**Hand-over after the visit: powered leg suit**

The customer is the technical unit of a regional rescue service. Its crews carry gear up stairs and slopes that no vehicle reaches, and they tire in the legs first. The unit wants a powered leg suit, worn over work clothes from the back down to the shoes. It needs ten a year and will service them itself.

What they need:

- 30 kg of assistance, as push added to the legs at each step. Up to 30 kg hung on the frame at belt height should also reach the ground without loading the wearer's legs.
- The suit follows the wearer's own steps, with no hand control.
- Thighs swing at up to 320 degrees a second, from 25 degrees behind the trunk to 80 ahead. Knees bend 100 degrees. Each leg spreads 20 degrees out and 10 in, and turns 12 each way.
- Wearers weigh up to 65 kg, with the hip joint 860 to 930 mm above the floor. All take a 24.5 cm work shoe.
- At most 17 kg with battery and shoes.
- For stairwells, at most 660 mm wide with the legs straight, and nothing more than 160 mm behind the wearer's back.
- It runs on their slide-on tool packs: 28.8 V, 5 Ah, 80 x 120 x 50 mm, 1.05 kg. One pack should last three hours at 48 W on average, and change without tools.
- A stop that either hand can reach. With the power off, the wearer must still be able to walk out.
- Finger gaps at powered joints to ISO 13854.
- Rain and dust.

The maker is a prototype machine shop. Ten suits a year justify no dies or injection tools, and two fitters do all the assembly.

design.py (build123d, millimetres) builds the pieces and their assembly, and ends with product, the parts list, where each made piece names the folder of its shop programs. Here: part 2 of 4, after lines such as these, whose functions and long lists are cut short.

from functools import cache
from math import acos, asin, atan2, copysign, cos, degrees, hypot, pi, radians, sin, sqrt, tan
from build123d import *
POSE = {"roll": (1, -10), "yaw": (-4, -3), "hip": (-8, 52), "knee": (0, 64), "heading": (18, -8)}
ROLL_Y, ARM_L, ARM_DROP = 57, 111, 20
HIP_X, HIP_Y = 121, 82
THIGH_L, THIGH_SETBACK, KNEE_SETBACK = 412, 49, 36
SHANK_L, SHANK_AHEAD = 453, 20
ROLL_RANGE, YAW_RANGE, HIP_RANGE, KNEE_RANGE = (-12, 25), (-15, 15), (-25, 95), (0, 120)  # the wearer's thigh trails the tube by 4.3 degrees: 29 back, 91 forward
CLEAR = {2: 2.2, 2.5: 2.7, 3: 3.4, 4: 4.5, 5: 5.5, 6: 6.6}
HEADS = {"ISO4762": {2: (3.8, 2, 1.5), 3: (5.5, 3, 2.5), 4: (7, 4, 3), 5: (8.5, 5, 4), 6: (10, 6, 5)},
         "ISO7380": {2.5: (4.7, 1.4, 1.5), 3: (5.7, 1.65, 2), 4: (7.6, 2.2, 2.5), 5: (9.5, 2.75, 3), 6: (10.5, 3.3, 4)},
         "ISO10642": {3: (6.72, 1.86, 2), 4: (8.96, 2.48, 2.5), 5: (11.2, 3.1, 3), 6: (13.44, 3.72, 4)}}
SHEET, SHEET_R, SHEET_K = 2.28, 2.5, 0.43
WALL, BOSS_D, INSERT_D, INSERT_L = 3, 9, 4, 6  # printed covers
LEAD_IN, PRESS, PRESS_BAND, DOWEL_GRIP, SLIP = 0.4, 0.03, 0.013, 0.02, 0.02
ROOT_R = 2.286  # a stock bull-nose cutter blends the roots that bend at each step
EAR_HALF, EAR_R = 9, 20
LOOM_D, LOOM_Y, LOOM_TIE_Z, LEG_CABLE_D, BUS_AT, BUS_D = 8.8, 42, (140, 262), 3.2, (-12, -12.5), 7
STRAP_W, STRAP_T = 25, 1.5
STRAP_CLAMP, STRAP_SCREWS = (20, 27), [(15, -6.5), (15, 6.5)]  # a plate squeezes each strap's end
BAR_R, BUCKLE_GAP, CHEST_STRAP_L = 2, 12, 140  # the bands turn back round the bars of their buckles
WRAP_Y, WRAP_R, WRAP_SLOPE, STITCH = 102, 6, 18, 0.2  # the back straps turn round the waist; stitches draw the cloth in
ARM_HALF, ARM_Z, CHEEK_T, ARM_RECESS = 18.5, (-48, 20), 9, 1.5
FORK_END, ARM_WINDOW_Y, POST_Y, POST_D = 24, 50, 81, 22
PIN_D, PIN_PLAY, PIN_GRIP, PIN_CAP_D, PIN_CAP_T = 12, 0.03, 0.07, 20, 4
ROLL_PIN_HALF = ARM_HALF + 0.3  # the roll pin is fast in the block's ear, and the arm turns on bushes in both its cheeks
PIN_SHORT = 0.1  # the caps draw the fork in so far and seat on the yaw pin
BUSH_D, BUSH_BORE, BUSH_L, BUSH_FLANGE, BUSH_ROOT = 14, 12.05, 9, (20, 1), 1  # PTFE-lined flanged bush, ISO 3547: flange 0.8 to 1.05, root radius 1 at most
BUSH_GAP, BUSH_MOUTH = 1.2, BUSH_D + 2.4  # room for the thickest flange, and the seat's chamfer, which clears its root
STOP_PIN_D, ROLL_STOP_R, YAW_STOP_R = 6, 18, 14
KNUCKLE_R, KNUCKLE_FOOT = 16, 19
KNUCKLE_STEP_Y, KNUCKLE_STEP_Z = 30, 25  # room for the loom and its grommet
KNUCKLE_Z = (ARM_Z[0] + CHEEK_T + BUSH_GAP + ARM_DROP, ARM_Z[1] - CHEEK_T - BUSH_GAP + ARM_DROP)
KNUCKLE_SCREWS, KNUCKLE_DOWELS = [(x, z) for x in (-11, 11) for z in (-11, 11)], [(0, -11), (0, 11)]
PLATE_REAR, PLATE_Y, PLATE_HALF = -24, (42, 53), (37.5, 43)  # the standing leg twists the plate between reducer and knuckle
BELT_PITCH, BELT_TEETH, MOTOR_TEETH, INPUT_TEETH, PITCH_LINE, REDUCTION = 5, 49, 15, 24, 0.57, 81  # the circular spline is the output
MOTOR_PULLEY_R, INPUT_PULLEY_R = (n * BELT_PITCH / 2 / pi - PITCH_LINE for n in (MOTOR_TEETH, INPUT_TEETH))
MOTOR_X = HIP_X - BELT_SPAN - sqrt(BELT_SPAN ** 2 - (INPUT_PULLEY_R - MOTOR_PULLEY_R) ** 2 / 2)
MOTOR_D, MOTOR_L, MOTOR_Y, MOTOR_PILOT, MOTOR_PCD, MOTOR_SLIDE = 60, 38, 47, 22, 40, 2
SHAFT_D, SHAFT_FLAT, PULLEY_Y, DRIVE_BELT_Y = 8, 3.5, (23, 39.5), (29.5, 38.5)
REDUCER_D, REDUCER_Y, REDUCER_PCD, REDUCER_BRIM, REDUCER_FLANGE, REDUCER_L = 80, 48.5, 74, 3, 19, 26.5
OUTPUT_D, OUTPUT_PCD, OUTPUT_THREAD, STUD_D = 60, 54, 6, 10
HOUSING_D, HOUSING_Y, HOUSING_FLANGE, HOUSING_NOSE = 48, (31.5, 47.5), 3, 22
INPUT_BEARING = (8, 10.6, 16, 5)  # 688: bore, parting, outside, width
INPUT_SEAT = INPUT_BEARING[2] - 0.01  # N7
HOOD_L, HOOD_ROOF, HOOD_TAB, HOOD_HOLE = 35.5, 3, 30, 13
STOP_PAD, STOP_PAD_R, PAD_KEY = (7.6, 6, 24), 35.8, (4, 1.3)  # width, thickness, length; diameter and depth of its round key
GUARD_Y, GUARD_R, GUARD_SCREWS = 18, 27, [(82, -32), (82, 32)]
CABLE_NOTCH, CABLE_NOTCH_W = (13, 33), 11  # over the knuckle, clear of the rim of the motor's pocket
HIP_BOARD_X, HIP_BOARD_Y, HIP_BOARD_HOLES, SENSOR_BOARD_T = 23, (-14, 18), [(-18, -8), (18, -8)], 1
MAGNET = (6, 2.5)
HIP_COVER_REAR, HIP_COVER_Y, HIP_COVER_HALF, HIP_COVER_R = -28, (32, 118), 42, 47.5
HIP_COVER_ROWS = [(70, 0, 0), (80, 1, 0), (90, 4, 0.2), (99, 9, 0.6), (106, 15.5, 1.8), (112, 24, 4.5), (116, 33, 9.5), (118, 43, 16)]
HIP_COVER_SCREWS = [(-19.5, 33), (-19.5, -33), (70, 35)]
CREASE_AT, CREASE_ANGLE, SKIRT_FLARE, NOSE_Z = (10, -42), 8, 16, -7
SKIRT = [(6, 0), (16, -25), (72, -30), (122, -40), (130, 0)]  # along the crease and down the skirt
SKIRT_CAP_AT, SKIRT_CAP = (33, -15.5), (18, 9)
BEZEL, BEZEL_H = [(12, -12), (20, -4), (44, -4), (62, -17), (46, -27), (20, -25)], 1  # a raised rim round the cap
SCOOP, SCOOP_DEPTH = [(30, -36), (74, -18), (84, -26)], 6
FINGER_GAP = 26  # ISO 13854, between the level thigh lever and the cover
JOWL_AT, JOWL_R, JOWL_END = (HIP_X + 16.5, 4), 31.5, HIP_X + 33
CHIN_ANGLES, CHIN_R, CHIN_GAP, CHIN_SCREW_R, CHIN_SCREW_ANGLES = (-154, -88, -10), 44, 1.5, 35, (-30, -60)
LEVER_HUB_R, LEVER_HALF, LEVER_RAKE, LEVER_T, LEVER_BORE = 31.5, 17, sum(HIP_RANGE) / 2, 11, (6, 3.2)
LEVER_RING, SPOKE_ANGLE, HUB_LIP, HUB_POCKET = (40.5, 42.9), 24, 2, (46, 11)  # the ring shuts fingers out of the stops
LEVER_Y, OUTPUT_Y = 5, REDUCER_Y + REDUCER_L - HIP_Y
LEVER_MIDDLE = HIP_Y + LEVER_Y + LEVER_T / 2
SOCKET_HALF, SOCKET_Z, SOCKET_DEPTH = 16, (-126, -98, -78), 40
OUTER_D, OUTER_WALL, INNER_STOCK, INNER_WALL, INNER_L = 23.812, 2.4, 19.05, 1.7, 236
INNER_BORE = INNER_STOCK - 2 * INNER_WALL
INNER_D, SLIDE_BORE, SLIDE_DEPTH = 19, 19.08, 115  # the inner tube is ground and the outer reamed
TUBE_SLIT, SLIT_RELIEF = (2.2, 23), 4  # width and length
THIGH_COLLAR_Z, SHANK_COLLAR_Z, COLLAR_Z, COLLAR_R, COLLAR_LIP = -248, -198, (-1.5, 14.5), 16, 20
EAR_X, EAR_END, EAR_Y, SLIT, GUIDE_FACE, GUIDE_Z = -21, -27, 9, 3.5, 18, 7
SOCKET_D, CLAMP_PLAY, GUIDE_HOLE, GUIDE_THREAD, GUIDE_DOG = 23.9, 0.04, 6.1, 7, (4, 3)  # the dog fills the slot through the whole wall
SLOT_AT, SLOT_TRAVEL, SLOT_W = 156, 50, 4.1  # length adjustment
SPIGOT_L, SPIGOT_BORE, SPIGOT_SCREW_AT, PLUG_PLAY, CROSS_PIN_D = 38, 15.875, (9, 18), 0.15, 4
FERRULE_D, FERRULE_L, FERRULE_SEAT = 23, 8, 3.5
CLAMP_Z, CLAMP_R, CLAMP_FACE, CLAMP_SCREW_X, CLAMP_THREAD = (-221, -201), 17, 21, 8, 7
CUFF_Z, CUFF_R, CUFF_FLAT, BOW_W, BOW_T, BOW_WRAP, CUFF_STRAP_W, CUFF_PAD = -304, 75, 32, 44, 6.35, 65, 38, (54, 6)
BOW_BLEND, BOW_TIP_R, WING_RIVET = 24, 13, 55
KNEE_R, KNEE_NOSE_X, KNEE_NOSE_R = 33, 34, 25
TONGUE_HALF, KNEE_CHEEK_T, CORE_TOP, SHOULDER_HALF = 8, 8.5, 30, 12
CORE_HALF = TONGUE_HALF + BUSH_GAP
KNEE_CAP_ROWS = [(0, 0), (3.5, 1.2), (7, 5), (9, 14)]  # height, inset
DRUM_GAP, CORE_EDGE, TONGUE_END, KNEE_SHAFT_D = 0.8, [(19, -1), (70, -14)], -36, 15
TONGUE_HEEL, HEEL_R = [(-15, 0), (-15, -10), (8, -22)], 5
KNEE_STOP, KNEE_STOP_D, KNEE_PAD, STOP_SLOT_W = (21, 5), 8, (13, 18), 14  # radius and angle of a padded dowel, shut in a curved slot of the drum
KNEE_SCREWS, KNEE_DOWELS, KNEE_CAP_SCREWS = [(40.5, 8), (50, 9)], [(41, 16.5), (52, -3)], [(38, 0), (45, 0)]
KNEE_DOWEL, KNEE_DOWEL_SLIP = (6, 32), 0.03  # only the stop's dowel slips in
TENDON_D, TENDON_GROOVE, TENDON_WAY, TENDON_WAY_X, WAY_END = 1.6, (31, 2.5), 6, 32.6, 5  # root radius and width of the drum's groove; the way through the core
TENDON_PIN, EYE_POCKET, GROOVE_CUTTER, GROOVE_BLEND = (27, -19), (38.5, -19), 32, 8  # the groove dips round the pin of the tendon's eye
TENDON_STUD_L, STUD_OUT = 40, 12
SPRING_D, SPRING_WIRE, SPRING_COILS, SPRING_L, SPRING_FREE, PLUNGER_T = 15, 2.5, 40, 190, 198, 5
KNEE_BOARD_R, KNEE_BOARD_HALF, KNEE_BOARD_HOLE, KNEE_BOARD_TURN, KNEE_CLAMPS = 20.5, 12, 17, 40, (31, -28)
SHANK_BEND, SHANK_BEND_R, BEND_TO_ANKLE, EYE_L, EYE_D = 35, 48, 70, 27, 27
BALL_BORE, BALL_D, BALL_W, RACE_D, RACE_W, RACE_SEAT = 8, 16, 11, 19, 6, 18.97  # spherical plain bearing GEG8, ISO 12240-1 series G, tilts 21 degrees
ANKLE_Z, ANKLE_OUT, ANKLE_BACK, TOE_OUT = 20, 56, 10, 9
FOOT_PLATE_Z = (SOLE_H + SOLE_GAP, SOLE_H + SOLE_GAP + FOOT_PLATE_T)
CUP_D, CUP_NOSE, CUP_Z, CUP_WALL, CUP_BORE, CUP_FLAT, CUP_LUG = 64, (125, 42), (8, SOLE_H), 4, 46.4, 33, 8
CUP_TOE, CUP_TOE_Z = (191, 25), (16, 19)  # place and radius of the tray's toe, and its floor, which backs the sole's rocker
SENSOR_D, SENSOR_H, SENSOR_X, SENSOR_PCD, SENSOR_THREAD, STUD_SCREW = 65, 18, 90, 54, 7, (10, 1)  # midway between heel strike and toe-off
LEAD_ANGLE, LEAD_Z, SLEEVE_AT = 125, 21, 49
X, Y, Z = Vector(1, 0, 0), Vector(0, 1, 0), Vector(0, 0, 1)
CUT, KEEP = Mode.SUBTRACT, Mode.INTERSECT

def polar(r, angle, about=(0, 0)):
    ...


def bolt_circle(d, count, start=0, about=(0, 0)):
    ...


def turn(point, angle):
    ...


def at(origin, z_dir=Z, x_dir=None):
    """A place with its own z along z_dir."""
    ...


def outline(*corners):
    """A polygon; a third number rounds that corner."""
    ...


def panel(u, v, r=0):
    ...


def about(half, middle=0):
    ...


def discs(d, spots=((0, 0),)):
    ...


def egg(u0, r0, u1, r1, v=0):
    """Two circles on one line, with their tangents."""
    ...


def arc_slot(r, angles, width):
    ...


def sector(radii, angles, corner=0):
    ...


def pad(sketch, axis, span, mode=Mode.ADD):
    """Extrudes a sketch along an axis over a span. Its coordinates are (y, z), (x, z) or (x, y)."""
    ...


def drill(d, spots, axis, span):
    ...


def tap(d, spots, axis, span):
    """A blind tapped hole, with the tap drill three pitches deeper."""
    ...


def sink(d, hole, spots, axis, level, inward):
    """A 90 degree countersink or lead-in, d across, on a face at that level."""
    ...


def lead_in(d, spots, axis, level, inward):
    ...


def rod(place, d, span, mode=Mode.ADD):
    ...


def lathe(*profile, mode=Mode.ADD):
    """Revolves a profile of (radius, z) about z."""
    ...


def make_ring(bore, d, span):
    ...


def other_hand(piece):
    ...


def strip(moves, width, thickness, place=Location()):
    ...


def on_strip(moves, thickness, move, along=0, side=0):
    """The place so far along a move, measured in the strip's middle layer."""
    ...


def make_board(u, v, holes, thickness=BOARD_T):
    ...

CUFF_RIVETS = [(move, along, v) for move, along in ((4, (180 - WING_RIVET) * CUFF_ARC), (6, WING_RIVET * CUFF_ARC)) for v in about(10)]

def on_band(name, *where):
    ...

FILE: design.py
def make_strap_clamp():
    with BuildPart() as p:
        pad(panel(about(STRAP_CLAMP[0] / 2, STRAP_SCREWS[0][0]), about(STRAP_CLAMP[1] / 2), 3), "z", (0, SHEET))
        drill(CLEAR[4], STRAP_SCREWS, "z", (0, SHEET))
    return p.part


def make_buckle(gap, width, thickness):
    """A closed side-release buckle with a ladder lock at each end; z = 0 is the band's inner face."""
    bar, top, inner = thickness + BAR_R, 2 * (thickness + BAR_R) - STITCH, about(width / 2 + 0.5)
    with BuildPart() as p:
        pad(panel(about(gap + 8), about(width / 2 + 4), 3), "z", (0, top + 2.5))
        fillet(p.faces().sort_by(Axis.Z)[-1].edges(), 1.5)
        for s in (1, -1):
            pad(panel((s * gap, s * (gap + 9)), inner), "z", (0, top), CUT)
            pad(panel((s * (gap - bar - 1), s * (gap + 3)), inner), "z", (0, top + 3), CUT)
        pad(discs(2 * BAR_R + STITCH, [(x, bar) for x in about(gap)]), "y", inner)
        drill(gap - 2, [(0, v) for v in about(width / 2 + 3 + gap / 4)], "z", (0, top + 3))
    return p.part


def make_strap_slider():
    with BuildPart() as p:
        pad(panel(about(18), about(28), 4), "z", (STRAP_T, STRAP_T + 3))
        pad(panel((-18, -14), about(STRAP_W / 2 + 2.5), 1), "z", (-2, STRAP_T))
        pad(panel(about(19), about(STRAP_W / 2 + 0.5)), "z", (0, STRAP_T), CUT)
        for s in (1, -1):
            pad(panel(about(13), about(2, s * 22), 1), "z", (0, 6), CUT)
    return p.part


# ======== Roll arm and hip hinges ========

def make_roll_arm():
    (low, top), end, gap = ARM_Z, ARM_L + ARM_HALF, EAR_HALF + BUSH_GAP
    floor, roof = low + CHEEK_T, top - CHEEK_T
    with BuildPart() as p:
        pad(discs(2 * EAR_R), "x", about(ARM_HALF))
        pad(outline((0, top), polar(EAR_R, -112), (68, low, 25), (end, low), (end, top)), "x", about(ARM_HALF))
        pad(outline((-ARM_HALF, -EAR_R - 1), (ARM_HALF, -EAR_R - 1), (ARM_HALF, end, ARM_HALF - 1), (-ARM_HALF, end, ARM_HALF - 1)), "z", ARM_Z, KEEP)
        pad(panel(about(gap), (-2 * EAR_R, FORK_END), 5), "z", ARM_Z, CUT)
        pad(outline((ARM_WINDOW_Y, roof, 6), (ARM_WINDOW_Y, floor + 7, 6), (ARM_WINDOW_Y + 17, floor, 10), (end + 1, floor), (end + 1, roof)), "x", about(ARM_HALF), CUT)
        pad(panel(about(gap), (FORK_END + 6, POST_Y + 14), 5), "z", (top - ARM_RECESS, top), CUT)
        drill(BUSH_D, [(0, 0)], "x", about(ARM_HALF))
        for s in (1, -1):
            sink(BUSH_MOUTH, BUSH_D, [(0, 0)], "x", s * gap, s)
        drill(PIN_D, [(0, ARM_L)], "z", ARM_Z)
        lead_in(PIN_D, [(0, ARM_L)], "z", low, 1)
        drill(STOP_PIN_D - DOWEL_GRIP, [(ROLL_STOP_R, 0)], "x", about(ARM_HALF))
        drill(STOP_PIN_D - DOWEL_GRIP, [(0, ARM_L - YAW_STOP_R)], "z", (low, floor))
        drill(CLEAR[6], [(0, POST_Y)], "z", (low, floor))
        sink(HEADS["ISO10642"][6][0], CLEAR[6], [(0, POST_Y)], "z", low, 1)
    return p.part


POST_L = ARM_Z[1] - ARM_Z[0] - 2 * CHEEK_T - 0.1


def make_arm_post():
    with BuildPart() as p:
        pad(discs(POST_D), "z", (0, POST_L))
        chamfer(p.edges().filter_by(GeomType.CIRCLE), 0.8)
        tap(6, [(0, 0)], "z", (0, 13))
    return p.part


def make_hinge_pin(d, length):
    with BuildPart() as p:
        pad(discs(d), "z", about(length / 2))
        chamfer(p.edges().filter_by(GeomType.CIRCLE), 0.6)
        for s in (1, -1):
            tap(6, [(0, 0)], "z", (s * length / 2, s * (length / 2 - 10)))
    return p.part


def make_roll_pin():
    return make_hinge_pin(PIN_D - PIN_PLAY, 2 * ROLL_PIN_HALF)  # f7, for ISO 3547 bushes


def make_yaw_pin():
    return make_hinge_pin(PIN_D - PIN_PLAY, ARM_Z[1] - ARM_Z[0] - PIN_SHORT)


def make_pin_cap():
    head, hole = HEADS["ISO10642"][6][0] / 2, CLEAR[6] / 2
    with BuildPart() as p:
        lathe((hole, 0), (PIN_CAP_D / 2, 0), (PIN_CAP_D / 2, PIN_CAP_T - 1.5), (PIN_CAP_D / 2 - 1.5, PIN_CAP_T), (head, PIN_CAP_T), (hole, PIN_CAP_T - head + hole))
    return p.part


def make_hinge_bush():
    r, (flange, t) = BUSH_D / 2, BUSH_FLANGE
    with BuildPart() as p:
        lathe((BUSH_BORE / 2, t, BUSH_ROOT + t), (flange / 2, t), (flange / 2, 0), (r, 0, BUSH_ROOT), (r, t + 0.8 - BUSH_L), (r - 0.3, t - BUSH_L), (BUSH_BORE / 2, t - BUSH_L))
    return p.part


def make_yaw_knuckle():
    face, (low, top) = PLATE_Y[0], KNUCKLE_Z
    with BuildPart() as p:
        pad(discs(2 * KNUCKLE_R), "z", KNUCKLE_Z)
        pad(outline(polar(KNUCKLE_R, -7), (KNUCKLE_FOOT, 24, 10), (KNUCKLE_FOOT, face), (-KNUCKLE_FOOT, face), (-KNUCKLE_FOOT, 24, 10), polar(KNUCKLE_R, 187)), "z", KNUCKLE_Z)
        pad(panel(about(KNUCKLE_FOOT), (KNUCKLE_STEP_Y, face)), "z", (KNUCKLE_STEP_Z, top), CUT)
        pad(arc_slot(YAW_STOP_R, (-90 - YAW_RANGE[1], -90 - YAW_RANGE[0]), STOP_PIN_D + 0.1), "z", (low, low + 7), CUT)
        drill(BUSH_D, [(0, 0)], "z", KNUCKLE_Z)
        sink(BUSH_MOUTH, BUSH_D, [(0, 0)], "z", low, 1)
        sink(BUSH_MOUTH, BUSH_D, [(0, 0)], "z", top, -1)
        tap(6, KNUCKLE_SCREWS, "y", (face, face - 14))
        drill(5 - DOWEL_GRIP, KNUCKLE_DOWELS, "y", (face, face - 8))
    return p.part


# ======== Hip drive ========

FLANGE_SCREWS = bolt_circle(REDUCER_PCD, 12, 15)
HOOD_SCREWS, LOWER_SCREWS = FLANGE_SCREWS[:6], FLANGE_SCREWS[6:]
MOTOR_SCREWS = bolt_circle(MOTOR_PCD, 4)  # a key reaches all four with the belt on
OUTPUT_SCREWS = bolt_circle(OUTPUT_PCD, 16)
HIP_COVER_HOLES = sorted({(x, s * z) for x, z in HIP_COVER_SCREWS for s in (1, -1)})  # one plate serves both sides
CHIN_SCREWS = [polar(CHIN_SCREW_R, angle, (HIP_X, 0)) for angle in CHIN_SCREW_ANGLES]
CHIN_HOLES = [(x, s * z) for x, z in CHIN_SCREWS for s in (1, -1)]


def hip_outline(rear, half, r, corner, floor=None):
    """Tapers from a round nose about the hip axis to a square tail. With a floor, the lower half is square."""
    a = degrees(atan2(half, rear - HIP_X) - acos(r / hypot(half, rear - HIP_X)))
    touch = polar(r, a, (HIP_X, 0))
    with BuildSketch() as s:
        with BuildLine():
            if floor is None:
                nose = ThreePointArc(touch, (HIP_X + r, 0), (touch[0], -touch[1]))
                Polyline(nose @ 1, (rear, -half), (rear, half), touch)
            else:
                nose = ThreePointArc(touch, polar(r, 45, (HIP_X, 0)), (HIP_X + r, 0))
                Polyline(nose @ 1, (HIP_X + r, floor), (rear, floor), (rear, half), touch)
        make_face()
        fillet([v for v in s.vertices().group_by(Axis.X)[0] if floor is None or v.Y > 0], corner)
    return s.sketch


def make_hip_plate():
    (rear, front), outer, axis = PLATE_HALF, PLATE_Y[1], [(HIP_X, 0)]
    sliding = lambda d, u=0, v=0: egg(MOTOR_X + u - MOTOR_SLIDE / 2, d / 2, MOTOR_X + u + MOTOR_SLIDE, d / 2, v)
    with BuildPart() as p:
        pad(hip_outline(PLATE_REAR, rear, front, 3), "y", PLATE_Y)
        pad(sliding(MOTOR_D + 0.4), "y", (MOTOR_Y, outer), CUT)
        pad(sliding(MOTOR_PILOT + 0.2), "y", PLATE_Y, CUT)
        for u, v in MOTOR_SCREWS:
            pad(sliding(CLEAR[4], u, v), "y", PLATE_Y, CUT)
        for s in (1, -1):
            pad(Pos(CABLE_NOTCH[0], 0) * Rot(Z=90 * s) * egg(CABLE_NOTCH[1], CABLE_NOTCH_W / 2, 50, CABLE_NOTCH_W / 2), "y", PLATE_Y, CUT)
        for d, floor, top in ((REDUCER_D + SLIP, REDUCER_Y, outer), (HOUSING_D, HOUSING_Y[1] - HOUSING_FLANGE, REDUCER_Y)):
            drill(d, axis, "y", (floor, top))
            lead_in(d, axis, "y", top, -1)
        drill(40, axis, "y", PLATE_Y)
        drill(3, [(HIP_X + u, v) for u, v in FLANGE_SCREWS], "y", PLATE_Y)
        drill(3, GUARD_SCREWS + CHIN_HOLES, "y", PLATE_Y)
        drill(CLEAR[6], KNUCKLE_SCREWS, "y", PLATE_Y)
        drill(5 + SLIP, KNUCKLE_DOWELS, "y", PLATE_Y)
        drill(CLEAR[3], HIP_COVER_HOLES, "y", PLATE_Y)
    return p.part


def make_loom_grommet():
    r, half = CABLE_NOTCH_W / 2, (PLATE_Y[1] - PLATE_Y[0]) / 2
    side = [(r, half), (r + 1.5, half), (r + 1.5, half + 1.5, 0.7), (LOOM_D / 2 - 0.2, half + 1.5)]
    with BuildPart() as p:
        lathe(*side, *[(c[0], -c[1], *c[2:]) for c in reversed(side)])
    return p.part


def make_motor_stator():
    """z = 0 is the mounting face; the shaft points to -z."""
    r = MOTOR_D / 2
    with BuildPart() as p:
        lathe((4.05, -2), (MOTOR_PILOT / 2, -2), (MOTOR_PILOT / 2, 0), (r, 0), (r, MOTOR_L, 2), (0, MOTOR_L), (0, MOTOR_L - 1), (4.05, MOTOR_L - 1),
              (4.05, 28), (15.5, 28), (15.5, 10), (4.05, 10))
        drill(4, MOTOR_SCREWS, "z", (0, 7))
    return p.part


def flat_on_shaft(span):
    pad(panel((SHAFT_FLAT, SHAFT_D), about(SHAFT_D)), "z", span, CUT)


def make_motor_rotor():
    tip = PULLEY_Y[0] - MOTOR_Y
    with BuildPart() as p:
        lathe((0, tip), (3.5, tip), (SHAFT_D / 2, tip + 0.5), (SHAFT_D / 2, 11), (15, 11), (15, 27), (SHAFT_D / 2, 27), (SHAFT_D / 2, 36), (0, 36))
        flat_on_shaft((tip, tip + 12))
    return p.part


GROOVE_D, GROOVE_DEPTH, TOOTH_TIP_R = 3.3, 2.2, 0.48  # HTD 5M, ISO 13050
SET_SCREW_Z, PULLEY_HUB = 2.8, (20, 5.5)


def groove_spots(radius, teeth):
    return bolt_circle(2 * (radius - GROOVE_DEPTH) + GROOVE_D, teeth, 180 / teeth)


def toothed(radius, teeth):
    with BuildSketch() as s:
        Circle(radius)
        add(discs(GROOVE_D, groove_spots(radius, teeth)), mode=CUT)
        fillet([v for v in s.vertices() if abs(hypot(v.X, v.Y) - radius) < 0.001 and (v.X < 0 or abs(v.Y) > 0.001)], TOOTH_TIP_R)
    return s.sketch


def make_motor_pulley():
    z0, z1 = (y - PULLEY_Y[0] for y in DRIVE_BELT_Y)
    with BuildPart() as p:
        pad(toothed(MOTOR_PULLEY_R, MOTOR_TEETH), "z", (z0 - 0.3, z1 + 0.3))
        pad(discs(28), "z", (z0 - 1.1, z0 - 0.3))
        pad(discs(28), "z", (z1 + 0.3, z1 + 1.1))
        pad(discs(19), "z", (0, z0 - 1))
        drill(SHAFT_D, [(0, 0)], "z", (0, z1 + 2))
        drill(3, [(0, SET_SCREW_Z)], "x", (0, 10))
    return p.part


def make_input_pulley():
    length, seat, recess = PULLEY_Y[1] - PULLEY_Y[0], HOUSING_Y[0] - PULLEY_Y[0], HOUSING_NOSE / 2 + 1
    with BuildPart() as p:
        pad(discs(PULLEY_HUB[0]), "z", (0, PULLEY_HUB[1]))
        pad(toothed(INPUT_PULLEY_R, INPUT_TEETH), "z", (PULLEY_HUB[1], length))
        lathe((0, 0), (SHAFT_D / 2, 0), (SHAFT_D / 2, seat), (5.2, seat), (5.2, seat - 0.8), (recess, seat - 0.8), (recess, length), (0, length), mode=CUT)
        drill(3, [(0, SET_SCREW_Z)], "x", (0, 11))
    return p.part


def make_drive_belt():
    with BuildPart() as p:
        pad(egg(MOTOR_X, MOTOR_PULLEY_R + 1.5, HIP_X, INPUT_PULLEY_R + 1.5), "y", about(4.5))
        pad(egg(MOTOR_X, MOTOR_PULLEY_R + 0.02, HIP_X, INPUT_PULLEY_R + 0.02), "y", about(4.5), CUT)
    return p.part


def make_input_housing():
    length, seat, wide, r = HOUSING_Y[1] - HOUSING_Y[0], INPUT_SEAT, INPUT_BEARING[3], HOUSING_D / 2 - 0.02
    with BuildPart() as p:
        lathe((seat / 2 + LEAD_IN, 0), (HOUSING_NOSE / 2, 0), (HOUSING_NOSE / 2, length - HOUSING_FLANGE), (r - LEAD_IN, length - HOUSING_FLANGE),
              (r, length - HOUSING_FLANGE + LEAD_IN), (r, length), (seat / 2 + LEAD_IN, length), (seat / 2, length - LEAD_IN),
              (seat / 2, length - wide), (7, length - wide), (7, wide), (seat / 2, wide), (seat / 2, LEAD_IN))
    return p.part


WAVE_Z = (7, REDUCER_L)
SHAFT_COLLAR = (HOUSING_Y[1] - PULLEY_Y[0], REDUCER_Y + WAVE_Z[0] - PULLEY_Y[0])
INPUT_SHAFT_L = REDUCER_Y + WAVE_Z[1] - 0.2 - PULLEY_Y[0]
SHAFT_FLATS = [(0, 7), (INPUT_SHAFT_L - 10, INPUT_SHAFT_L)]


def make_input_shaft():
    r, (c0, c1), end = (SHAFT_D - SLIP) / 2, SHAFT_COLLAR, INPUT_SHAFT_L
    with BuildPart() as p:
        lathe((0, 0), (r - LEAD_IN, 0), (r, LEAD_IN), (r, c0), (5.2, c0), (5.2, c1), (r, c1), (r, end - LEAD_IN), (r - LEAD_IN, end), (0, end))
        for span in SHAFT_FLATS:
            flat_on_shaft(span)
        tap(4, [(0, 0)], "z", (end, end - 9))
    return p.part


def make_circular_spline():
    """The reducer's output, with the inner ring of its bearing."""
    r = OUTPUT_D / 2
    with BuildPart() as p:
        lathe((24, 4), (r, 4), (r, 6.5), (r + 3.5, 10), (r, 13.5), (r, REDUCER_L - LEAD_IN), (r - LEAD_IN, REDUCER_L), (22.1, REDUCER_L), (22.1, 20), (24, 20))
        drill(3, OUTPUT_SCREWS, "z", (REDUCER_L, REDUCER_L - OUTPUT_THREAD))
    return p.part


def make_output_bearing():
    """Outer ring of the reducer's crossed roller bearing, with its lip seal."""
    r = OUTPUT_D / 2 + 0.05
    with BuildPart() as p:
        lathe((r, REDUCER_BRIM), (REDUCER_D / 2, REDUCER_BRIM), (REDUCER_D / 2, REDUCER_FLANGE), (r, REDUCER_FLANGE), (r, 13.55), (r + 3.55, 10), (r, 6.45))
        drill(CLEAR[3], FLANGE_SCREWS, "z", (0, REDUCER_FLANGE))
    return p.part


def make_flexspline():
    """Shaped like a top hat; its brim is bolted under the bearing."""
    r = REDUCER_D / 2
    with BuildPart() as p:
        lathe((21.5, 26), (21.5, 0.5), (31, 0.5), (31, 0), (r - LEAD_IN, 0), (r, LEAD_IN), (r, REDUCER_BRIM), (31, REDUCER_BRIM), (31, 1), (22, 1), (22, 26))
        drill(CLEAR[3], FLANGE_SCREWS, "z", (0, REDUCER_BRIM))
    return p.part


def make_wave_generator():
    z0, z1 = WAVE_Z
    with BuildPart() as p:
        lathe((SHAFT_D / 2, z0), (9, z0), (9, 20), (21.45, 20), (21.45, 26), (9, 26), (9, z1), (SHAFT_D / 2, z1))
        pad(panel((SHAFT_FLAT + 0.03, 5), about(3)), "z", (z1 - 9, z1))
    return p.part


def stop_place(side):
    """In the plane of the swing: u runs out along the face of the lever's spoke at the end of its travel, v away from it."""
    angle = -90 + side * ((HIP_RANGE[1] - HIP_RANGE[0]) / 2 + SPOKE_ANGLE)
    return lambda u, v: turn((u, side * v), angle)


PAD_KEYS = [stop_place(side)(STOP_PAD_R, STOP_PAD[1] + PAD_KEY[1]) for side in (1, -1)]


def make_stop_hood():
    """Reaches through the lever's slot: its ends stop the lever, and its roof carries the hip encoder. y = 0 on the reducer's flange."""
    fore, aft, t, ceiling = stop_place(1), stop_place(-1), STOP_PAD[1], HOOD_L - HOOD_ROOF
    with BuildPart() as p:
        pad(discs(REDUCER_D), "y", (0, HOOD_L))
        pad(outline(fore(10, t), fore(50, t), (50, 50), (-50, 50), aft(50, t), aft(10, t)), "y", (0, HOOD_L), KEEP)
        drill(2 * LEVER_HUB_R + 1, [(0, 0)], "y", (0, ceiling))
        half = [fore(30, t), (*fore(22.5, t), 3.5), (fore(22.5, t)[0], HIP_BOARD_Y[0], 4), (4, HIP_BOARD_Y[0], 5), (4, -HOOD_TAB, 2)]
        pad(outline(*half, *[(-c[0], *c[1:]) for c in reversed(half)], (-20, 25), (20, 25)), "y", (ceiling, HOOD_L))
        drill(HOOD_HOLE, [(0, 0)], "y", (0, HOOD_L))
        drill(CLEAR[3], HOOD_SCREWS, "y", (0, HOOD_L))
        drill(PAD_KEY[0], PAD_KEYS, "y", (0, HOOD_L))
        drill(3, HIP_BOARD_HOLES, "y", (0, HOOD_L))
    return p.part


def make_stop_pad():
    """x = 0 meets the lever; the round key slides into the hood."""
    wide, t, length = STOP_PAD
    with BuildPart() as p:
        pad(outline((0, -wide / 2, 2.9), (t, -wide / 2), (t, wide / 2), (0, wide / 2, 2.9)), "z", about(length / 2))
        pad(discs(PAD_KEY[0], [(t + PAD_KEY[1], 0)]), "z", about(length / 2))
    return p.part


HOOD_Y = REDUCER_Y + REDUCER_FLANGE
STUD_L, STUD_PRESS = HOOD_Y + HOOD_L - HIP_Y - LEVER_Y, 0.03


def make_magnet_stud():
    """Plugs the lever's hub, and carries the encoder's magnet."""
    r, head, seat = (STUD_D + STUD_PRESS) / 2, STUD_D / 2 + 0.8, MAGNET[0] / 2 + 0.05
    with BuildPart() as p:
        lathe((0, 0), (r - LEAD_IN, 0), (r, 1), (r, LEVER_T), (head, LEVER_T), (head, STUD_L), (seat, STUD_L), (seat, STUD_L - MAGNET[1]), (0, STUD_L - MAGNET[1]))
    return p.part


def make_hip_board():
    return make_board(about(HIP_BOARD_X), HIP_BOARD_Y, HIP_BOARD_HOLES, SENSOR_BOARD_T)


def make_belt_guard():
    face = PLATE_Y[0]
    with BuildPart() as p:
        pad(egg(MOTOR_X, GUARD_R, HIP_X, GUARD_R), "y", (GUARD_Y, face))
        chamfer(p.faces().sort_by(Axis.Y)[0].edges(), 1.5)
        pad(panel(about(6, GUARD_SCREWS[0][0]), about(GUARD_SCREWS[1][1] + 5), 4), "y", (face - 3, face))
        pad(egg(MOTOR_X, GUARD_R - 2, HIP_X, GUARD_R - 2), "y", (GUARD_Y + 2, face), CUT)
        drill(CLEAR[3], GUARD_SCREWS, "y", (face - 3, face))
    return p.part


@cache
def make_left_lever_guard():
    """Flush with the cover's nose, it shuts fingers out of the room between hip plate and thigh lever."""
    (rear, foot, front), (inner, outer), axis = CHIN_ANGLES, PLATE_Y, Pos(HIP_X, 0)
    with BuildPart() as p:
        pad(axis * sector((GUARD_R + 2, HIP_COVER_R), (foot, front), 1.2), "y", (inner - 3, inner))
        pad(axis * sector((CHIN_R, HIP_COVER_R), (foot, front), 1.2), "y", (inner, outer + 0.5))
        pad(axis * sector((CHIN_R, HIP_COVER_R), (rear, front), 1.2), "y", (outer + 0.5, HIP_Y + LEVER_Y - CHIN_GAP))
        drill(CLEAR[3], CHIN_SCREWS, "y", (inner - 3, inner))
    return p.part


def make_right_lever_guard():
    return other_hand(make_left_lever_guard())


@cache
def hip_cover_body(inset):
    (y0, y1), start = HIP_COVER_Y, HIP_COVER_ROWS[0][0]
    sections = [Plane.XZ.offset(inset * (y - start) / (y1 - start) - y)
                * hip_outline(HIP_COVER_REAR + tail + inset, HIP_COVER_HALF - 0.6 * brow - inset, HIP_COVER_R - brow - inset, 8 - inset, inset - HIP_COVER_HALF) for y, tail, brow in HIP_COVER_ROWS]
    with BuildSketch() as jowl:
        add(panel((JOWL_AT[0], 200), (-60, JOWL_AT[1])))
        add(discs(2 * (JOWL_R - inset), [JOWL_AT]), mode=CUT)
    with BuildPart() as p:
        loft(sections)
        extrude(sections[0], amount=start - y0 + inset, dir=-Y)
        pad(jowl.sketch, "y", (LEVER_MIDDLE, y1 + 5), CUT)
    return p.part


CREASE = Pos(CREASE_AT[0], HIP_COVER_Y[1], CREASE_AT[1]) * Rot(Y=-CREASE_ANGLE)
SKIRT_PLACE = CREASE * Rot(X=90 + SKIRT_FLARE)  # z = 0 is the skirt's outer face, z points inward


def oval(grow):
    with BuildSketch() as s:
        Ellipse(SKIRT_CAP[0] + grow, SKIRT_CAP[1] + grow)
    return s.sketch


@cache
def make_left_hip_cover():
    face, lever_top = PLATE_Y[1], turn((sqrt(LEVER_RING[1] ** 2 - LEVER_HALF ** 2), LEVER_HALF), HIP_RANGE[1] - 90 - LEVER_RAKE)[1]
    scoop, scoop_floor = outline(*[(*c, 1) for c in SCOOP]), HIP_COVER_Y[1] - SCOOP_DEPTH
    with BuildSketch() as scoop_wall:
        add(scoop)
        offset(amount=2)
    with BuildPart() as posts:
        pad(scoop_wall.sketch, "y", (scoop_floor - 2, HIP_COVER_Y[1]))
        pad(discs(BOSS_D, HIP_COVER_SCREWS), "y", (face, face + 16))
        for x, z in HIP_COVER_SCREWS:
            pad(panel(about(BOSS_D / 2 - 1, x), (z, 1.5 * z)), "y", (face, face + 16))
        add(hip_cover_body(WALL / 2), mode=KEEP)
    with BuildPart() as p:
        add(hip_cover_body(0))
        add(hip_cover_body(WALL), mode=CUT)
        add(posts.part)
        pad(outline(CREASE_AT, polar(212, CREASE_ANGLE, CREASE_AT), (220, -60), (CREASE_AT[0], -60)), "y", (0, 130), CUT)
        pad(panel((HIP_X, 220), (-60, NOSE_Z)), "y", (0, LEVER_MIDDLE), CUT)
        pad(panel((HIP_X, JOWL_END), (-60, NOSE_Z)), "y", (LEVER_MIDDLE, HIP_COVER_Y[1] - WALL), CUT)
        pad(scoop, "y", (scoop_floor, HIP_COVER_Y[1]), CUT)
        pad(panel((CREASE_AT[0] - 4, HIP_X), (0, HIP_COVER_Y[1] - 4), 3), "z", (-60, WALL + 0.01 - HIP_COVER_HALF), CUT)
        pad(panel(about(LEVER_T / 2 + 2.5, LEVER_MIDDLE), (-40, lever_top + FINGER_GAP), 3), "x", (HIP_X, 200), CUT)
        extrude(SKIRT_PLACE * outline((SKIRT[0][0], 1.5), *[(*c, 6) for c in SKIRT[1:-1]], (SKIRT[-1][0], 1.5)), amount=WALL)
        extrude(SKIRT_PLACE * outline(*[(*c, 3) for c in BEZEL]), amount=-BEZEL_H)
        extrude(SKIRT_PLACE * Pos(*SKIRT_CAP_AT) * oval(0.3), amount=-BEZEL_H, mode=CUT)
        extrude(SKIRT_PLACE * Pos(*SKIRT_CAP_AT) * oval(-1.9), amount=WALL, mode=CUT)
        drill(INSERT_D, HIP_COVER_SCREWS, "y", (face, face + INSERT_L + 2))
    return p.part


def make_right_hip_cover():
    return other_hand(make_left_hip_cover())


def make_skirt_cap():
    with BuildPart() as p:
        pad(oval(0), "z", (0, 0.8))
        loft([Plane.XY.offset(0.8) * oval(0), Plane.XY.offset(1.7) * oval(-0.8)])
        pad(oval(-2), "z", (0, -WALL))
    return p.part


THIGH_PINS = [SOCKET_Z[0] + 10, SOCKET_Z[0] + 22]


def lever_slot(radius):
    """All round the lever's hub but for its spoke."""
    with BuildSketch() as s:
        Circle(radius)
        Circle(LEVER_HUB_R, mode=CUT)
        add(outline((0, 0), polar(2 * radius, -SPOKE_ANGLE), polar(2 * radius, SPOKE_ANGLE)), mode=CUT)
        fillet(s.vertices(), 3.3)
    return Rot(Z=-90 - LEVER_RAKE) * s.sketch

@cache
def make_left_thigh_lever():
    (end, neck, top), (x0, x1), (inside, outside), axis = SOCKET_Z, about(SOCKET_HALF, -THIGH_SETBACK), LEVER_RING, [(0, 0)]
    face, lip, rake = LEVER_Y + LEVER_T, OUTPUT_Y - HUB_LIP, radians(LEVER_RAKE)
    edge = lambda x, side: (x, (x * cos(rake) - side * LEVER_HALF) / sin(rake))
    with BuildSketch() as side:
        Circle(outside)
        add(outline(polar(LEVER_HALF, -LEVER_RAKE), polar(LEVER_HALF, 180 - LEVER_RAKE), (*edge(x0, -1), 10), (x0, neck), (x1, neck), (*edge(x1, 1), 10)))
        fillet([v for v in side.vertices() if abs(hypot(v.X, v.Y) - outside) < 0.01 and v.Y < -1], 3.5)
    with BuildPart() as p:
        pad(side.sketch, "y", (-SOCKET_HALF, face))
        pad(outline((-SOCKET_HALF, top), (LEVER_Y, top, ROOT_R), (LEVER_Y, 50), (-SOCKET_HALF, 50)), "x", about(100), CUT)
        revolve(outline((0, lip), (inside, lip), (inside, LEVER_Y, ROOT_R), (outside, LEVER_Y), (outside, face), (0, face)), Axis.Y)
        pad(lever_slot(outside + 5), "y", (lip, LEVER_Y), CUT)
        pad(lever_slot(inside), "y", (LEVER_Y, face), CUT)
        drill(OUTPUT_D + SLIP, axis, "y", (lip, OUTPUT_Y))
        lead_in(OUTPUT_D + SLIP, axis, "y", lip, 1)
        drill(HUB_POCKET[0], axis, "y", (lip, OUTPUT_Y + HUB_POCKET[1]))
        pad(discs(2 * SOCKET_HALF - 1, [(-THIGH_SETBACK, 0)]), "z", (end, neck))
        drill(SOCKET_D, [(-THIGH_SETBACK, 0)], "z", (end, end + SOCKET_DEPTH))
        lead_in(SOCKET_D, [(-THIGH_SETBACK, 0)], "z", end, 1)
        drill(CROSS_PIN_D, [(-THIGH_SETBACK, z) for z in THIGH_PINS], "y", about(SOCKET_HALF))
        drill(STUD_D, axis, "y", (lip, face))
        lead_in(STUD_D, axis, "y", face, -1)
        drill(CLEAR[3], OUTPUT_SCREWS, "y", (lip, face))
        drill(LEVER_BORE[0], OUTPUT_SCREWS, "y", (face - LEVER_BORE[1], face))
    return p.part


def make_right_thigh_lever():
    return other_hand(make_left_thigh_lever())


# ======== Tubes, collars and cuffs ========

THIGH_TUBE_Z = (THIGH_COLLAR_Z, SOCKET_Z[0] + SOCKET_DEPTH)
ANKLE_IN, BEND_ABOVE_ANKLE = BEND_TO_ANKLE * sin(radians(SHANK_BEND)), BEND_TO_ANKLE * cos(radians(SHANK_BEND))
BEND_TANGENT = SHANK_BEND_R * tan(radians(SHANK_BEND / 2))
SHANK_STRAIGHT = SHANK_L + SHANK_COLLAR_Z - BEND_ABOVE_ANKLE - BEND_TANGENT
SHANK_TAIL = BEND_TO_ANKLE - BEND_TANGENT - EYE_L
EYE_PIN_AT = EYE_L + 8


def clamping_end(z, way):
    """An outer tube's end: reamed, slit so that the collar closes it, and drilled for the guide screw. Both walls are alike, so it serves either leg."""
    wide, long = TUBE_SLIT
    drill(SLIDE_BORE, [(0, 0)], "z", (z, z + way * SLIDE_DEPTH))
    pad(panel(about(wide / 2), (z, z + way * long)), "x", about(OUTER_D), CUT)
    drill(SLIT_RELIEF, [(0, z + way * long)], "x", about(OUTER_D))
    drill(GUIDE_HOLE, [(0, z + way * GUIDE_Z)], "x", about(OUTER_D))


def make_thigh_tube():
    with BuildPart() as p:
        add(make_ring(OUTER_D - 2 * OUTER_WALL, OUTER_D, THIGH_TUBE_Z))
        drill(CROSS_PIN_D, [(0, z) for z in THIGH_PINS], "y", about(OUTER_D))
        clamping_end(THIGH_COLLAR_Z, 1)
    return p.part


def make_inner_tube():
    """z = 0 is the end at the knee."""
    with BuildPart() as p:
        add(make_ring(INNER_BORE, INNER_D, (0, INNER_L)))
        drill(SPIGOT_BORE, [(0, 0)], "z", (0, SPIGOT_L))
        pad(Rot(Z=90) * egg(SLOT_AT - SLOT_TRAVEL / 2, SLOT_W / 2, SLOT_AT + SLOT_TRAVEL / 2, SLOT_W / 2), "x", (0, INNER_D), CUT)
        drill(4.1, [(0, z) for z in SPIGOT_SCREW_AT], "x", (0, INNER_D))
    return p.part


EYE_IN_TUBE = Pos(0, -ANKLE_IN, -SHANK_L - SHANK_COLLAR_Z) * Rot(X=-SHANK_BEND)


def make_shank_tube():
    """z = 0 is the end at the collar; the lower end is bent in toward the heel."""
    with BuildSketch() as wall:
        Circle(OUTER_D / 2)
        Circle(OUTER_D / 2 - OUTER_WALL, mode=CUT)
    with BuildPart() as p:
        extrude(wall.sketch, amount=-SHANK_STRAIGHT)
        revolve(Pos(0, 0, -SHANK_STRAIGHT) * wall.sketch, Axis((0, -SHANK_BEND_R, -SHANK_STRAIGHT), -X), SHANK_BEND)
        extrude(EYE_IN_TUBE * Pos(0, 0, EYE_L) * wall.sketch, amount=SHANK_TAIL)
        clamping_end(0, -1)
        rod(EYE_IN_TUBE * at((0, 0, EYE_PIN_AT), X), CROSS_PIN_D, about(OUTER_D), CUT)
    return p.part


def split_ring(radius, extra):
    """The plan of a collar with two ears at the rear."""
    with BuildSketch() as s:
        Circle(radius)
        add(panel((EAR_END, 0), about(EAR_Y), 1.5))
        add(extra)
        fillet([v for v in s.vertices() if abs(hypot(v.X, v.Y) - radius) < 0.01 and abs(abs(v.Y) - EAR_Y) < 0.01 and v.X < 0], 3.5)
        add(panel((EAR_END - 1, 0), about(SLIT / 2)), mode=CUT)
    return s.sketch


def make_length_collar():
    """z = 0 is the end of the outer tube, on which the lip rests; the collar squeezes the slit tube on to the inner one."""
    low, top = COLLAR_Z
    with BuildPart() as p:
        pad(split_ring(COLLAR_R, outline(polar(COLLAR_R, -45), (GUIDE_FACE, -4.6), (GUIDE_FACE, 4.6), polar(COLLAR_R, 45))), "z", COLLAR_Z)
        drill(COLLAR_LIP, [(0, 0)], "z", (low, 0))
        drill(OUTER_D + CLAMP_PLAY, [(0, 0)], "z", (0, top))
        lead_in(OUTER_D + CLAMP_PLAY, [(0, 0)], "z", top, -1)
        drill(CLEAR[5], [(EAR_X, GUIDE_Z)], "y", about(EAR_Y))
        drill(6, [(0, GUIDE_Z)], "x", (0, GUIDE_FACE))
    return p.part


def make_cam_lever():
    """Quick-release lever, shut: its stud points to -z, its handle along x."""
    with BuildPart() as p:
        pad(outline((0, 9), (20, 9.5, 30), (52, 3), (53, 6), (21, 13.5, 30), (0, 14)), "y", about(4.5))
        fillet(p.edges().filter_by(Axis.Y).sort_by(Axis.X)[-2:], 1.2)
        pad(discs(12, [(0, 8.5)]), "y", about(6))
        pad(discs(11), "z", (0, 4))
        pad(discs(5), "z", (-2 * EAR_Y - 7, 0))
    return p.part


def make_cuff_clamp():
    span = about((CLAMP_Z[1] - CLAMP_Z[0]) / 2)
    with BuildPart() as p:
        pad(split_ring(CLAMP_R, outline((-CLAMP_R + 1, -5.5), (-CLAMP_R + 1, -CLAMP_FACE, 1.5), (CLAMP_R, -CLAMP_FACE, 1.5), (CLAMP_R, 0))), "z", span)
        fillet(p.edges().filter_by(Axis.Z).sort_by_distance((1 - CLAMP_R, -EAR_Y, 0))[0], 3.5)
        drill(OUTER_D + CLAMP_PLAY, [(0, 0)], "z", span)
        for level, way in zip(span, (1, -1)):
            lead_in(OUTER_D + CLAMP_PLAY, [(0, 0)], "z", level, way)
        drill(CLEAR[5], [(EAR_X - 1, 0)], "y", (0, EAR_Y))
        drill(5, [(EAR_X - 1, 0)], "y", (0, -EAR_Y))
        tap(5, [(x, 0) for x in about(CLAMP_SCREW_X)], "y", (-CLAMP_FACE, CLAMP_THREAD - CLAMP_FACE))
    return p.part


CUFF_FAR = 2 * CUFF_R - BOW_T
CUFF_BAND = at((BUCKLE_GAP, 0, CUFF_FAR), -Z) * on_band("cuff strap", 3).inverse()
CUFF_LOOP = CUFF_BAND * on_band("cuff strap", 10, 15) * Pos(0, 0, STRAP_T - STITCH) * Rot(Z=90)  # a pull loop hangs from the strap's short end
BOW_SCREWS = [(x, sum(CLAMP_Z) / 2 - CUFF_Z) for x in about(CLAMP_SCREW_X)]
BOW_RIVETS = [CUFF_BAND * on_band("cuff strap", *rivet) * at((0, 0, -BOW_T), -Z) for rivet in CUFF_RIVETS]


def bow_outline(reach, tip):
    """The hanger sweeps into both wings."""
    half = [(reach, -BOW_W / 2, tip), (reach, BOW_W / 2, tip), (11, BOW_W / 2, BOW_BLEND), (11, 60, 10), (CUFF_FLAT / 2, 74, 10), (CUFF_FLAT / 2, CLAMP_Z[1] - CUFF_Z, 4)]
    return outline(*half, *[(-c[0], *c[1:]) for c in reversed(half)])


def make_cuff_bow():
    """z = 0 is the face on the clamp; y runs up the thigh."""
    wing, wide = [("feed", CUFF_FLAT / 2), ("bend", BOW_WRAP, CUFF_R - BOW_T)], 2 * (CLAMP_Z[1] - CUFF_Z)
    with BuildSketch() as corners:
        add(panel((-0.8 * BOW_TIP_R, BOW_TIP_R), about(BOW_W)))
        add(panel((-BOW_W, 0.2 * BOW_TIP_R + 0.1), about(BOW_W / 2 + 0.02), BOW_TIP_R), mode=CUT)
    with BuildPart() as p:
        for angle in (0, 180):
            strip(wing, wide, BOW_T, Rot(Z=angle))
        pad(bow_outline(2 * CUFF_R, 0), "z", (0, CUFF_R), KEEP)
        for angle in (0, 180):
            tip = Rot(Z=angle) * on_strip(wing, BOW_T, 1, radians(BOW_WRAP) * (CUFF_R - BOW_T / 2) - 0.2 * BOW_TIP_R)
            extrude(tip * corners.sketch, amount=2 * BOW_T, both=True, mode=CUT)
        for rivet in BOW_RIVETS:
            rod(rivet, 4.1, about(BOW_T + 1), CUT)
        drill(CLEAR[5], BOW_SCREWS, "z", (0, BOW_T))
        sink(HEADS["ISO10642"][5][0], CLEAR[5], BOW_SCREWS, "z", BOW_T, -1)
    return p.part


# ======== Knee ========

SPIGOT_D, SPIGOT_THREAD = SPIGOT_BORE - 0.035, 7.5
KNEE_FACE = CORE_HALF + KNEE_CHEEK_T
KNEE_BOARD_SCREWS = [polar(KNEE_BOARD_HOLE, a - KNEE_BOARD_TURN) for a in (0, 180)]
TENDON_R = TENDON_GROOVE[0] + TENDON_D / 2


def knee_outline(inset=0):
    return egg(0, KNEE_R - inset, KNEE_NOSE_X, KNEE_NOSE_R - inset)


def spigot(x, shoulder, way, half):
    """Stands in an inner tube; its two screws lie at the front, where the leg's sideways bending is least."""
    r = SPIGOT_D / 2
    with BuildPart() as p:
        lathe((0, -way), (SHOULDER_HALF - 1, -way), (SHOULDER_HALF - 1, 0), (r, 0, ROOT_R), (r, way * (SPIGOT_L - LEAD_IN)), (r - LEAD_IN, way * SPIGOT_L), (0, way * SPIGOT_L))
        pad(panel(about(SHOULDER_HALF), about(half)), "z", about(SPIGOT_L), KEEP)
        tap(4, [(0, way * (FERRULE_SEAT + z)) for z in SPIGOT_SCREW_AT], "x", (r, r - SPIGOT_THREAD))
    return Pos(x, 0, shoulder) * p.part


def make_knee_core():
    (rear, _), (front, _), through = *CORE_EDGE, about(CORE_HALF)
    with BuildPart() as p:
        pad(knee_outline(), "y", through)
        pad(outline((0, 0), (0, CORE_TOP), (KNEE_SETBACK + SHOULDER_HALF, CORE_TOP), polar(KNEE_NOSE_R, 25, (KNEE_NOSE_X, 0))), "y", through)
        pad(outline(*CORE_EDGE, (front, CORE_TOP + 5), (rear, CORE_TOP + 5)), "y", through, KEEP)
        drill(2 * (KNEE_R + DRUM_GAP), [(0, 0)], "y", through)
        add(spigot(KNEE_SETBACK, CORE_TOP, 1, CORE_HALF))
        drill(TENDON_WAY, [(TENDON_WAY_X, 0)], "z", (WAY_END, CORE_TOP + SPIGOT_L))
        lead_in(TENDON_WAY, [(TENDON_WAY_X, 0)], "z", CORE_TOP + SPIGOT_L, -1)
        drill(4, KNEE_SCREWS, "y", through)
        drill(KNEE_DOWEL[0] - DOWEL_GRIP, KNEE_DOWELS, "y", through)
        drill(CLEAR[3], KNEE_CAP_SCREWS, "y", through)
    return p.part


def groove_floor():
    """What the tendon lies on: the drum, blended into the pocket of its eye."""
    with BuildSketch() as s:
        add(Rot(Z=180) * discs(2 * TENDON_GROOVE[0]))
        add(discs(GROOVE_CUTTER, [EYE_POCKET]), mode=CUT)
        fillet([v for v in s.vertices() if v.X > 0], GROOVE_BLEND)
    return s.sketch


def make_knee_tongue():
    (x0, x1), (r, angle), through = about(SHOULDER_HALF, SHANK_AHEAD), KNEE_STOP, about(TONGUE_HALF)
    front = degrees(atan2(TONGUE_END, x1) + acos(KNEE_R / hypot(x1, TONGUE_END)))
    play = degrees((STOP_SLOT_W - KNEE_PAD[0]) / 2 / r)
    with BuildSketch() as side:
        with BuildLine():
            drum = CenterArc((0, 0), KNEE_R, front, 180 - front)
            Polyline(drum @ 1, *TONGUE_HEEL, (x0, TONGUE_END), (x1, TONGUE_END), drum @ 0)
        make_face()
        fillet([side.vertices().sort_by_distance((*corner, 0))[0] for corner in TONGUE_HEEL], HEEL_R)
    with BuildSketch() as groove:
        add(sector((r, KNEE_R + 10), (degrees(atan2(*EYE_POCKET[::-1])), 185)))
        add(groove_floor(), mode=CUT)
        add(discs(GROOVE_CUTTER, [EYE_POCKET]))
    with BuildPart() as p:
        pad(side.sketch, "y", through)
        add(spigot(SHANK_AHEAD, TONGUE_END, -1, TONGUE_HALF))
        pad(groove.sketch, "y", about(TENDON_GROOVE[1] / 2), CUT)
        pad(arc_slot(r, (angle + KNEE_RANGE[0] + play, angle + KNEE_RANGE[1] - play), STOP_SLOT_W), "y", through, CUT)
        drill(CROSS_PIN_D - DOWEL_GRIP, [TENDON_PIN], "y", through)
        drill(KNEE_SHAFT_D, [(0, 0)], "y", through)
        for s in (1, -1):
            lead_in(KNEE_SHAFT_D, [(0, 0)], "y", s * TONGUE_HALF, -s)
    return p.part


def make_knee_pad():
    return make_ring(KNEE_STOP_D, KNEE_PAD[0], about(KNEE_PAD[1] / 2))


def make_knee_ferrule():
    """Clears the spigot's root, and seats the tube's end."""
    r, bore, socket = FERRULE_D / 2, SPIGOT_BORE / 2 + 0.06, INNER_D / 2 + 0.05
    with BuildPart() as p:
        lathe((bore, 0, ROOT_R + 0.1), (r, 0), (r, FERRULE_L - 0.8), (r - 0.8, FERRULE_L), (socket + LEAD_IN, FERRULE_L), (socket, FERRULE_L - LEAD_IN), (socket, FERRULE_SEAT), (bore, FERRULE_SEAT))
    return p.part


@cache
def make_left_knee_cheek():
    span = (CORE_HALF, KNEE_FACE)
    with BuildPart() as p:
        pad(knee_outline(), "y", span)
        drill(BUSH_D, [(0, 0)], "y", span)
        sink(BUSH_MOUTH, BUSH_D, [(0, 0)], "y", CORE_HALF, 1)
        drill(CLEAR[3], KNEE_CAP_SCREWS, "y", span)
        drill(CLEAR[4], KNEE_SCREWS, "y", span)
        sink(HEADS["ISO10642"][4][0], CLEAR[4], KNEE_SCREWS, "y", KNEE_FACE, -1)
        drill(KNEE_DOWEL[0] - DOWEL_GRIP, KNEE_DOWELS, "y", span)  # pressed on, as the dowels carry the pivot's load at each step
        drill(KNEE_STOP_D + KNEE_DOWEL_SLIP, [polar(*KNEE_STOP)], "y", span)
        tap(2, KNEE_BOARD_SCREWS, "y", (KNEE_FACE, KNEE_FACE - 6))
    return p.part


def make_right_knee_cheek():
    return other_hand(make_left_knee_cheek())


def make_knee_shaft():
    r, seat, end, magnet = (PIN_D - SLIP) / 2, (KNEE_SHAFT_D + PRESS) / 2, KNEE_FACE - 0.3, MAGNET[0] / 2 + 0.05
    with BuildPart() as p:
        lathe((0, -end), (r - LEAD_IN, -end), (r, LEAD_IN - end), (r, -TONGUE_HALF), (seat - 0.2, -TONGUE_HALF), (seat, 0.5 - TONGUE_HALF), (seat, TONGUE_HALF), (r, TONGUE_HALF),
              (r, end - LEAD_IN), (r - LEAD_IN, end), (magnet, end), (magnet, end - MAGNET[1]), (0, end - MAGNET[1]))
    return p.part


def spring_length(k):
    """The tendon shortens the spring as the knee bends."""
    return round(SPRING_L - TENDON_R * radians(POSE["knee"][k]), 1)


def make_left_knee_spring():
    return make_ring(SPRING_D - 2 * SPRING_WIRE, SPRING_D, (0, spring_length(0)))


def make_right_knee_spring():
    return make_ring(SPRING_D - 2 * SPRING_WIRE, SPRING_D, (0, spring_length(1)))


def make_spring_plunger():
    r, pilot = INNER_BORE / 2 - 0.15, SPRING_D / 2 - SPRING_WIRE - 0.25
    with BuildPart() as p:
        lathe((0, -6), (pilot - 0.8, -6), (pilot, -5.2), (pilot, 0), (r - LEAD_IN, 0), (r, LEAD_IN), (r, PLUNGER_T), (0, PLUNGER_T))
        drill(4, [(0, 0)], "z", (-6, PLUNGER_T))
    return p.part


def make_tendon_stud():
    """z = 0 is the plunger's face. It is held by the flats on its tip while the plunger is screwed down to preload the spring, and locked with a nut."""
    with BuildPart() as p:
        lathe((0, STUD_OUT - TENDON_STUD_L), (1.6, STUD_OUT - TENDON_STUD_L), (1.6, -18), (2, -17.5), (2, STUD_OUT - LEAD_IN), (2 - LEAD_IN, STUD_OUT), (0, STUD_OUT))
        for s in (1, -1):
            pad(panel((s * 1.5, s * 3), about(3)), "z", (STUD_OUT - 4, STUD_OUT), CUT)
    return p.part


def make_knee_board():
    with BuildPart() as p:
        pad(discs(2 * KNEE_BOARD_R), "z", (0, SENSOR_BOARD_T))
        pad(panel(about(KNEE_BOARD_R + 1), about(KNEE_BOARD_HALF)), "z", (0, SENSOR_BOARD_T), KEEP)
        drill(CLEAR[2], [(x, 0) for x in about(KNEE_BOARD_HOLE)], "z", (0, SENSOR_BOARD_T))
    return p.part


def knee_dome(wall):
    high = KNEE_CAP_ROWS[-1][0]
    with BuildPart() as p:
        loft([Plane.XY.offset(h * (high - wall) / high) * knee_outline(inset + wall) for h, inset in KNEE_CAP_ROWS])
    return p.part


@cache
def knee_cap_shell():
    with BuildPart() as p:
        add(knee_dome(0))
        add(knee_dome(1.8), mode=CUT)
        pad(discs(BOSS_D, KNEE_CAP_SCREWS), "z", (0, KNEE_CAP_ROWS[-1][0] - 1.2))
    return p.part


def make_outer_knee_cap():
    with BuildPart() as p:
        add(knee_cap_shell())
        drill(INSERT_D, KNEE_CAP_SCREWS, "z", (0, INSERT_L + 1.5))
    return p.part


@cache
def make_left_inner_knee_cap():
    with BuildPart() as p:
        add(knee_cap_shell())
        drill(CLEAR[3], KNEE_CAP_SCREWS, "z", (0, 12))
        drill(6.2, KNEE_CAP_SCREWS, "z", (4, 12))
        for r in KNEE_CLAMPS:  # saddles that clamp the cables toward thigh and shank
            pad(Rot(Z=-KNEE_BOARD_TURN) * panel(about(4), about(2.5, r), 1), "z", (0, 4.5))
            pad(Rot(Z=-KNEE_BOARD_TURN) * panel(about(LEG_CABLE_D / 2), about(9, r)), "z", (0, LEG_CABLE_D - 0.15), CUT)
    return p.part


def make_right_inner_knee_cap():
    return other_hand(make_left_inner_knee_cap())


# ======== Ankle and shoe ========

EYE_BORE = at((0, 0, 0), (0, cos(radians(SHANK_BEND)), sin(radians(SHANK_BEND))))


def ankle_eye_blank():
    r, plug = EYE_D / 2, OUTER_D / 2 - OUTER_WALL - PLUG_PLAY / 2
    neck = polar(r, 48)
    with BuildPart() as p:
        with BuildSketch(Plane.XZ):
            with BuildLine():
                RadiusArc((0, -r), (r, 0), -r)
                RadiusArc((r, 0), neck, -r)
                Polyline(neck, (OUTER_D / 2, EYE_L - 2), (OUTER_D / 2, EYE_L), (plug, EYE_L), (plug, EYE_L + 19), (plug - 1, EYE_L + 20), (0, EYE_L + 20), (0, -r))
            make_face()
            fillet(vertices().sort_by_distance((*neck, 0))[0], 3)
        revolve(axis=Axis.Z)
    return p.part


def make_ankle_eye():
    with BuildPart() as p:
        add(ankle_eye_blank())
        rod(EYE_BORE, RACE_D + 3, (RACE_W / 2, 30), CUT)
        rod(EYE_BORE, 2 * EYE_D, (-RACE_W / 2 - 1.2, -20), CUT)
        rod(EYE_BORE, RACE_SEAT, about(RACE_W / 2), CUT)
        rod(EYE_BORE, RACE_D - 1.5, about(RACE_W), CUT)
        drill(CROSS_PIN_D, [(0, EYE_PIN_AT)], "x", about(OUTER_D))
    return p.part


def make_ankle_race():
    with BuildPart() as p:
        Cylinder(RACE_D / 2, RACE_W)
        Sphere(BALL_D / 2 + 0.04, mode=CUT)
    return p.part


def make_ankle_ball():
    with BuildPart() as p:
        Sphere(BALL_D / 2)
        Box(BALL_D + 1, BALL_D + 1, BALL_W, mode=KEEP)
        Cylinder(BALL_BORE / 2, BALL_W, mode=CUT)
    return p.part


STUD_SEAT, STUD_THREAD, STUD_FLATS = CUP_FLAT - ANKLE_OUT, 12, -17


def make_ankle_stud():
    """z = 0 is the middle of the ball."""
    r, w, foot = BALL_BORE / 2 - 0.01, BALL_W / 2, STUD_SEAT - STUD_THREAD
    with BuildPart() as p:
        lathe((0, foot), (4.3, foot), (5, foot + 0.7), (5, STUD_SEAT - 1.5), (4.3, STUD_SEAT - 1.5), (4.3, STUD_SEAT), (7, STUD_SEAT), (7, -11), (5.5, -8), (5.5, -w),
              (r, -w), (r, w - 0.6), (r - LEAD_IN, w - 0.2), (0, w - 0.2))
        for s in (1, -1):
            pad(panel((s * 6, s * 9), about(9)), "z", (STUD_FLATS, -w), CUT)
        tap(5, [(0, 0)], "z", (w, w - 8))
    return p.part


SHOE = Rot(Z=TOE_OUT)  # x runs along the shoe
SENSOR_Z, SENSOR_AT = FOOT_PLATE_Z[0] - SENSOR_H, polar(SENSOR_X, TOE_OUT)
SENSOR_HOLES, SENSOR_SCREWS = bolt_circle(SENSOR_PCD, 6), bolt_circle(SENSOR_PCD, 6, TOE_OUT, SENSOR_AT)
FOOT_PLATE_HOLES = [(SENSOR_X + u, v) for u, v in SENSOR_HOLES]
BALL = at((-ANKLE_BACK, ANKLE_OUT, ANKLE_Z), Y)


def radial(angle, r=0, z=ANKLE_Z, centre=(0, 0)):
    return at((*polar(r, angle, centre), z), (*polar(1, angle), 0))


def on_lead(r):
    return radial(LEAD_ANGLE, r, LEAD_Z, SENSOR_AT)


def cup_outline(play=0):
    rear = -ANKLE_BACK - CUP_LUG - play
    with BuildSketch() as s:
        add(SHOE * egg(0, CUP_D / 2 + play, CUP_NOSE[0], CUP_NOSE[1] + play))
        add(panel((rear, CUP_LUG), (0, CUP_FLAT + play), 1))
        fillet(s.vertices().sort_by_distance((rear, sqrt((CUP_D / 2) ** 2 - rear ** 2), 0))[0], 6.5)
    return s.sketch


def cup_toe(grow=0):
    return SHOE * egg(CUP_NOSE[0], CUP_NOSE[1] + grow, CUP_TOE[0], CUP_TOE[1] + grow)
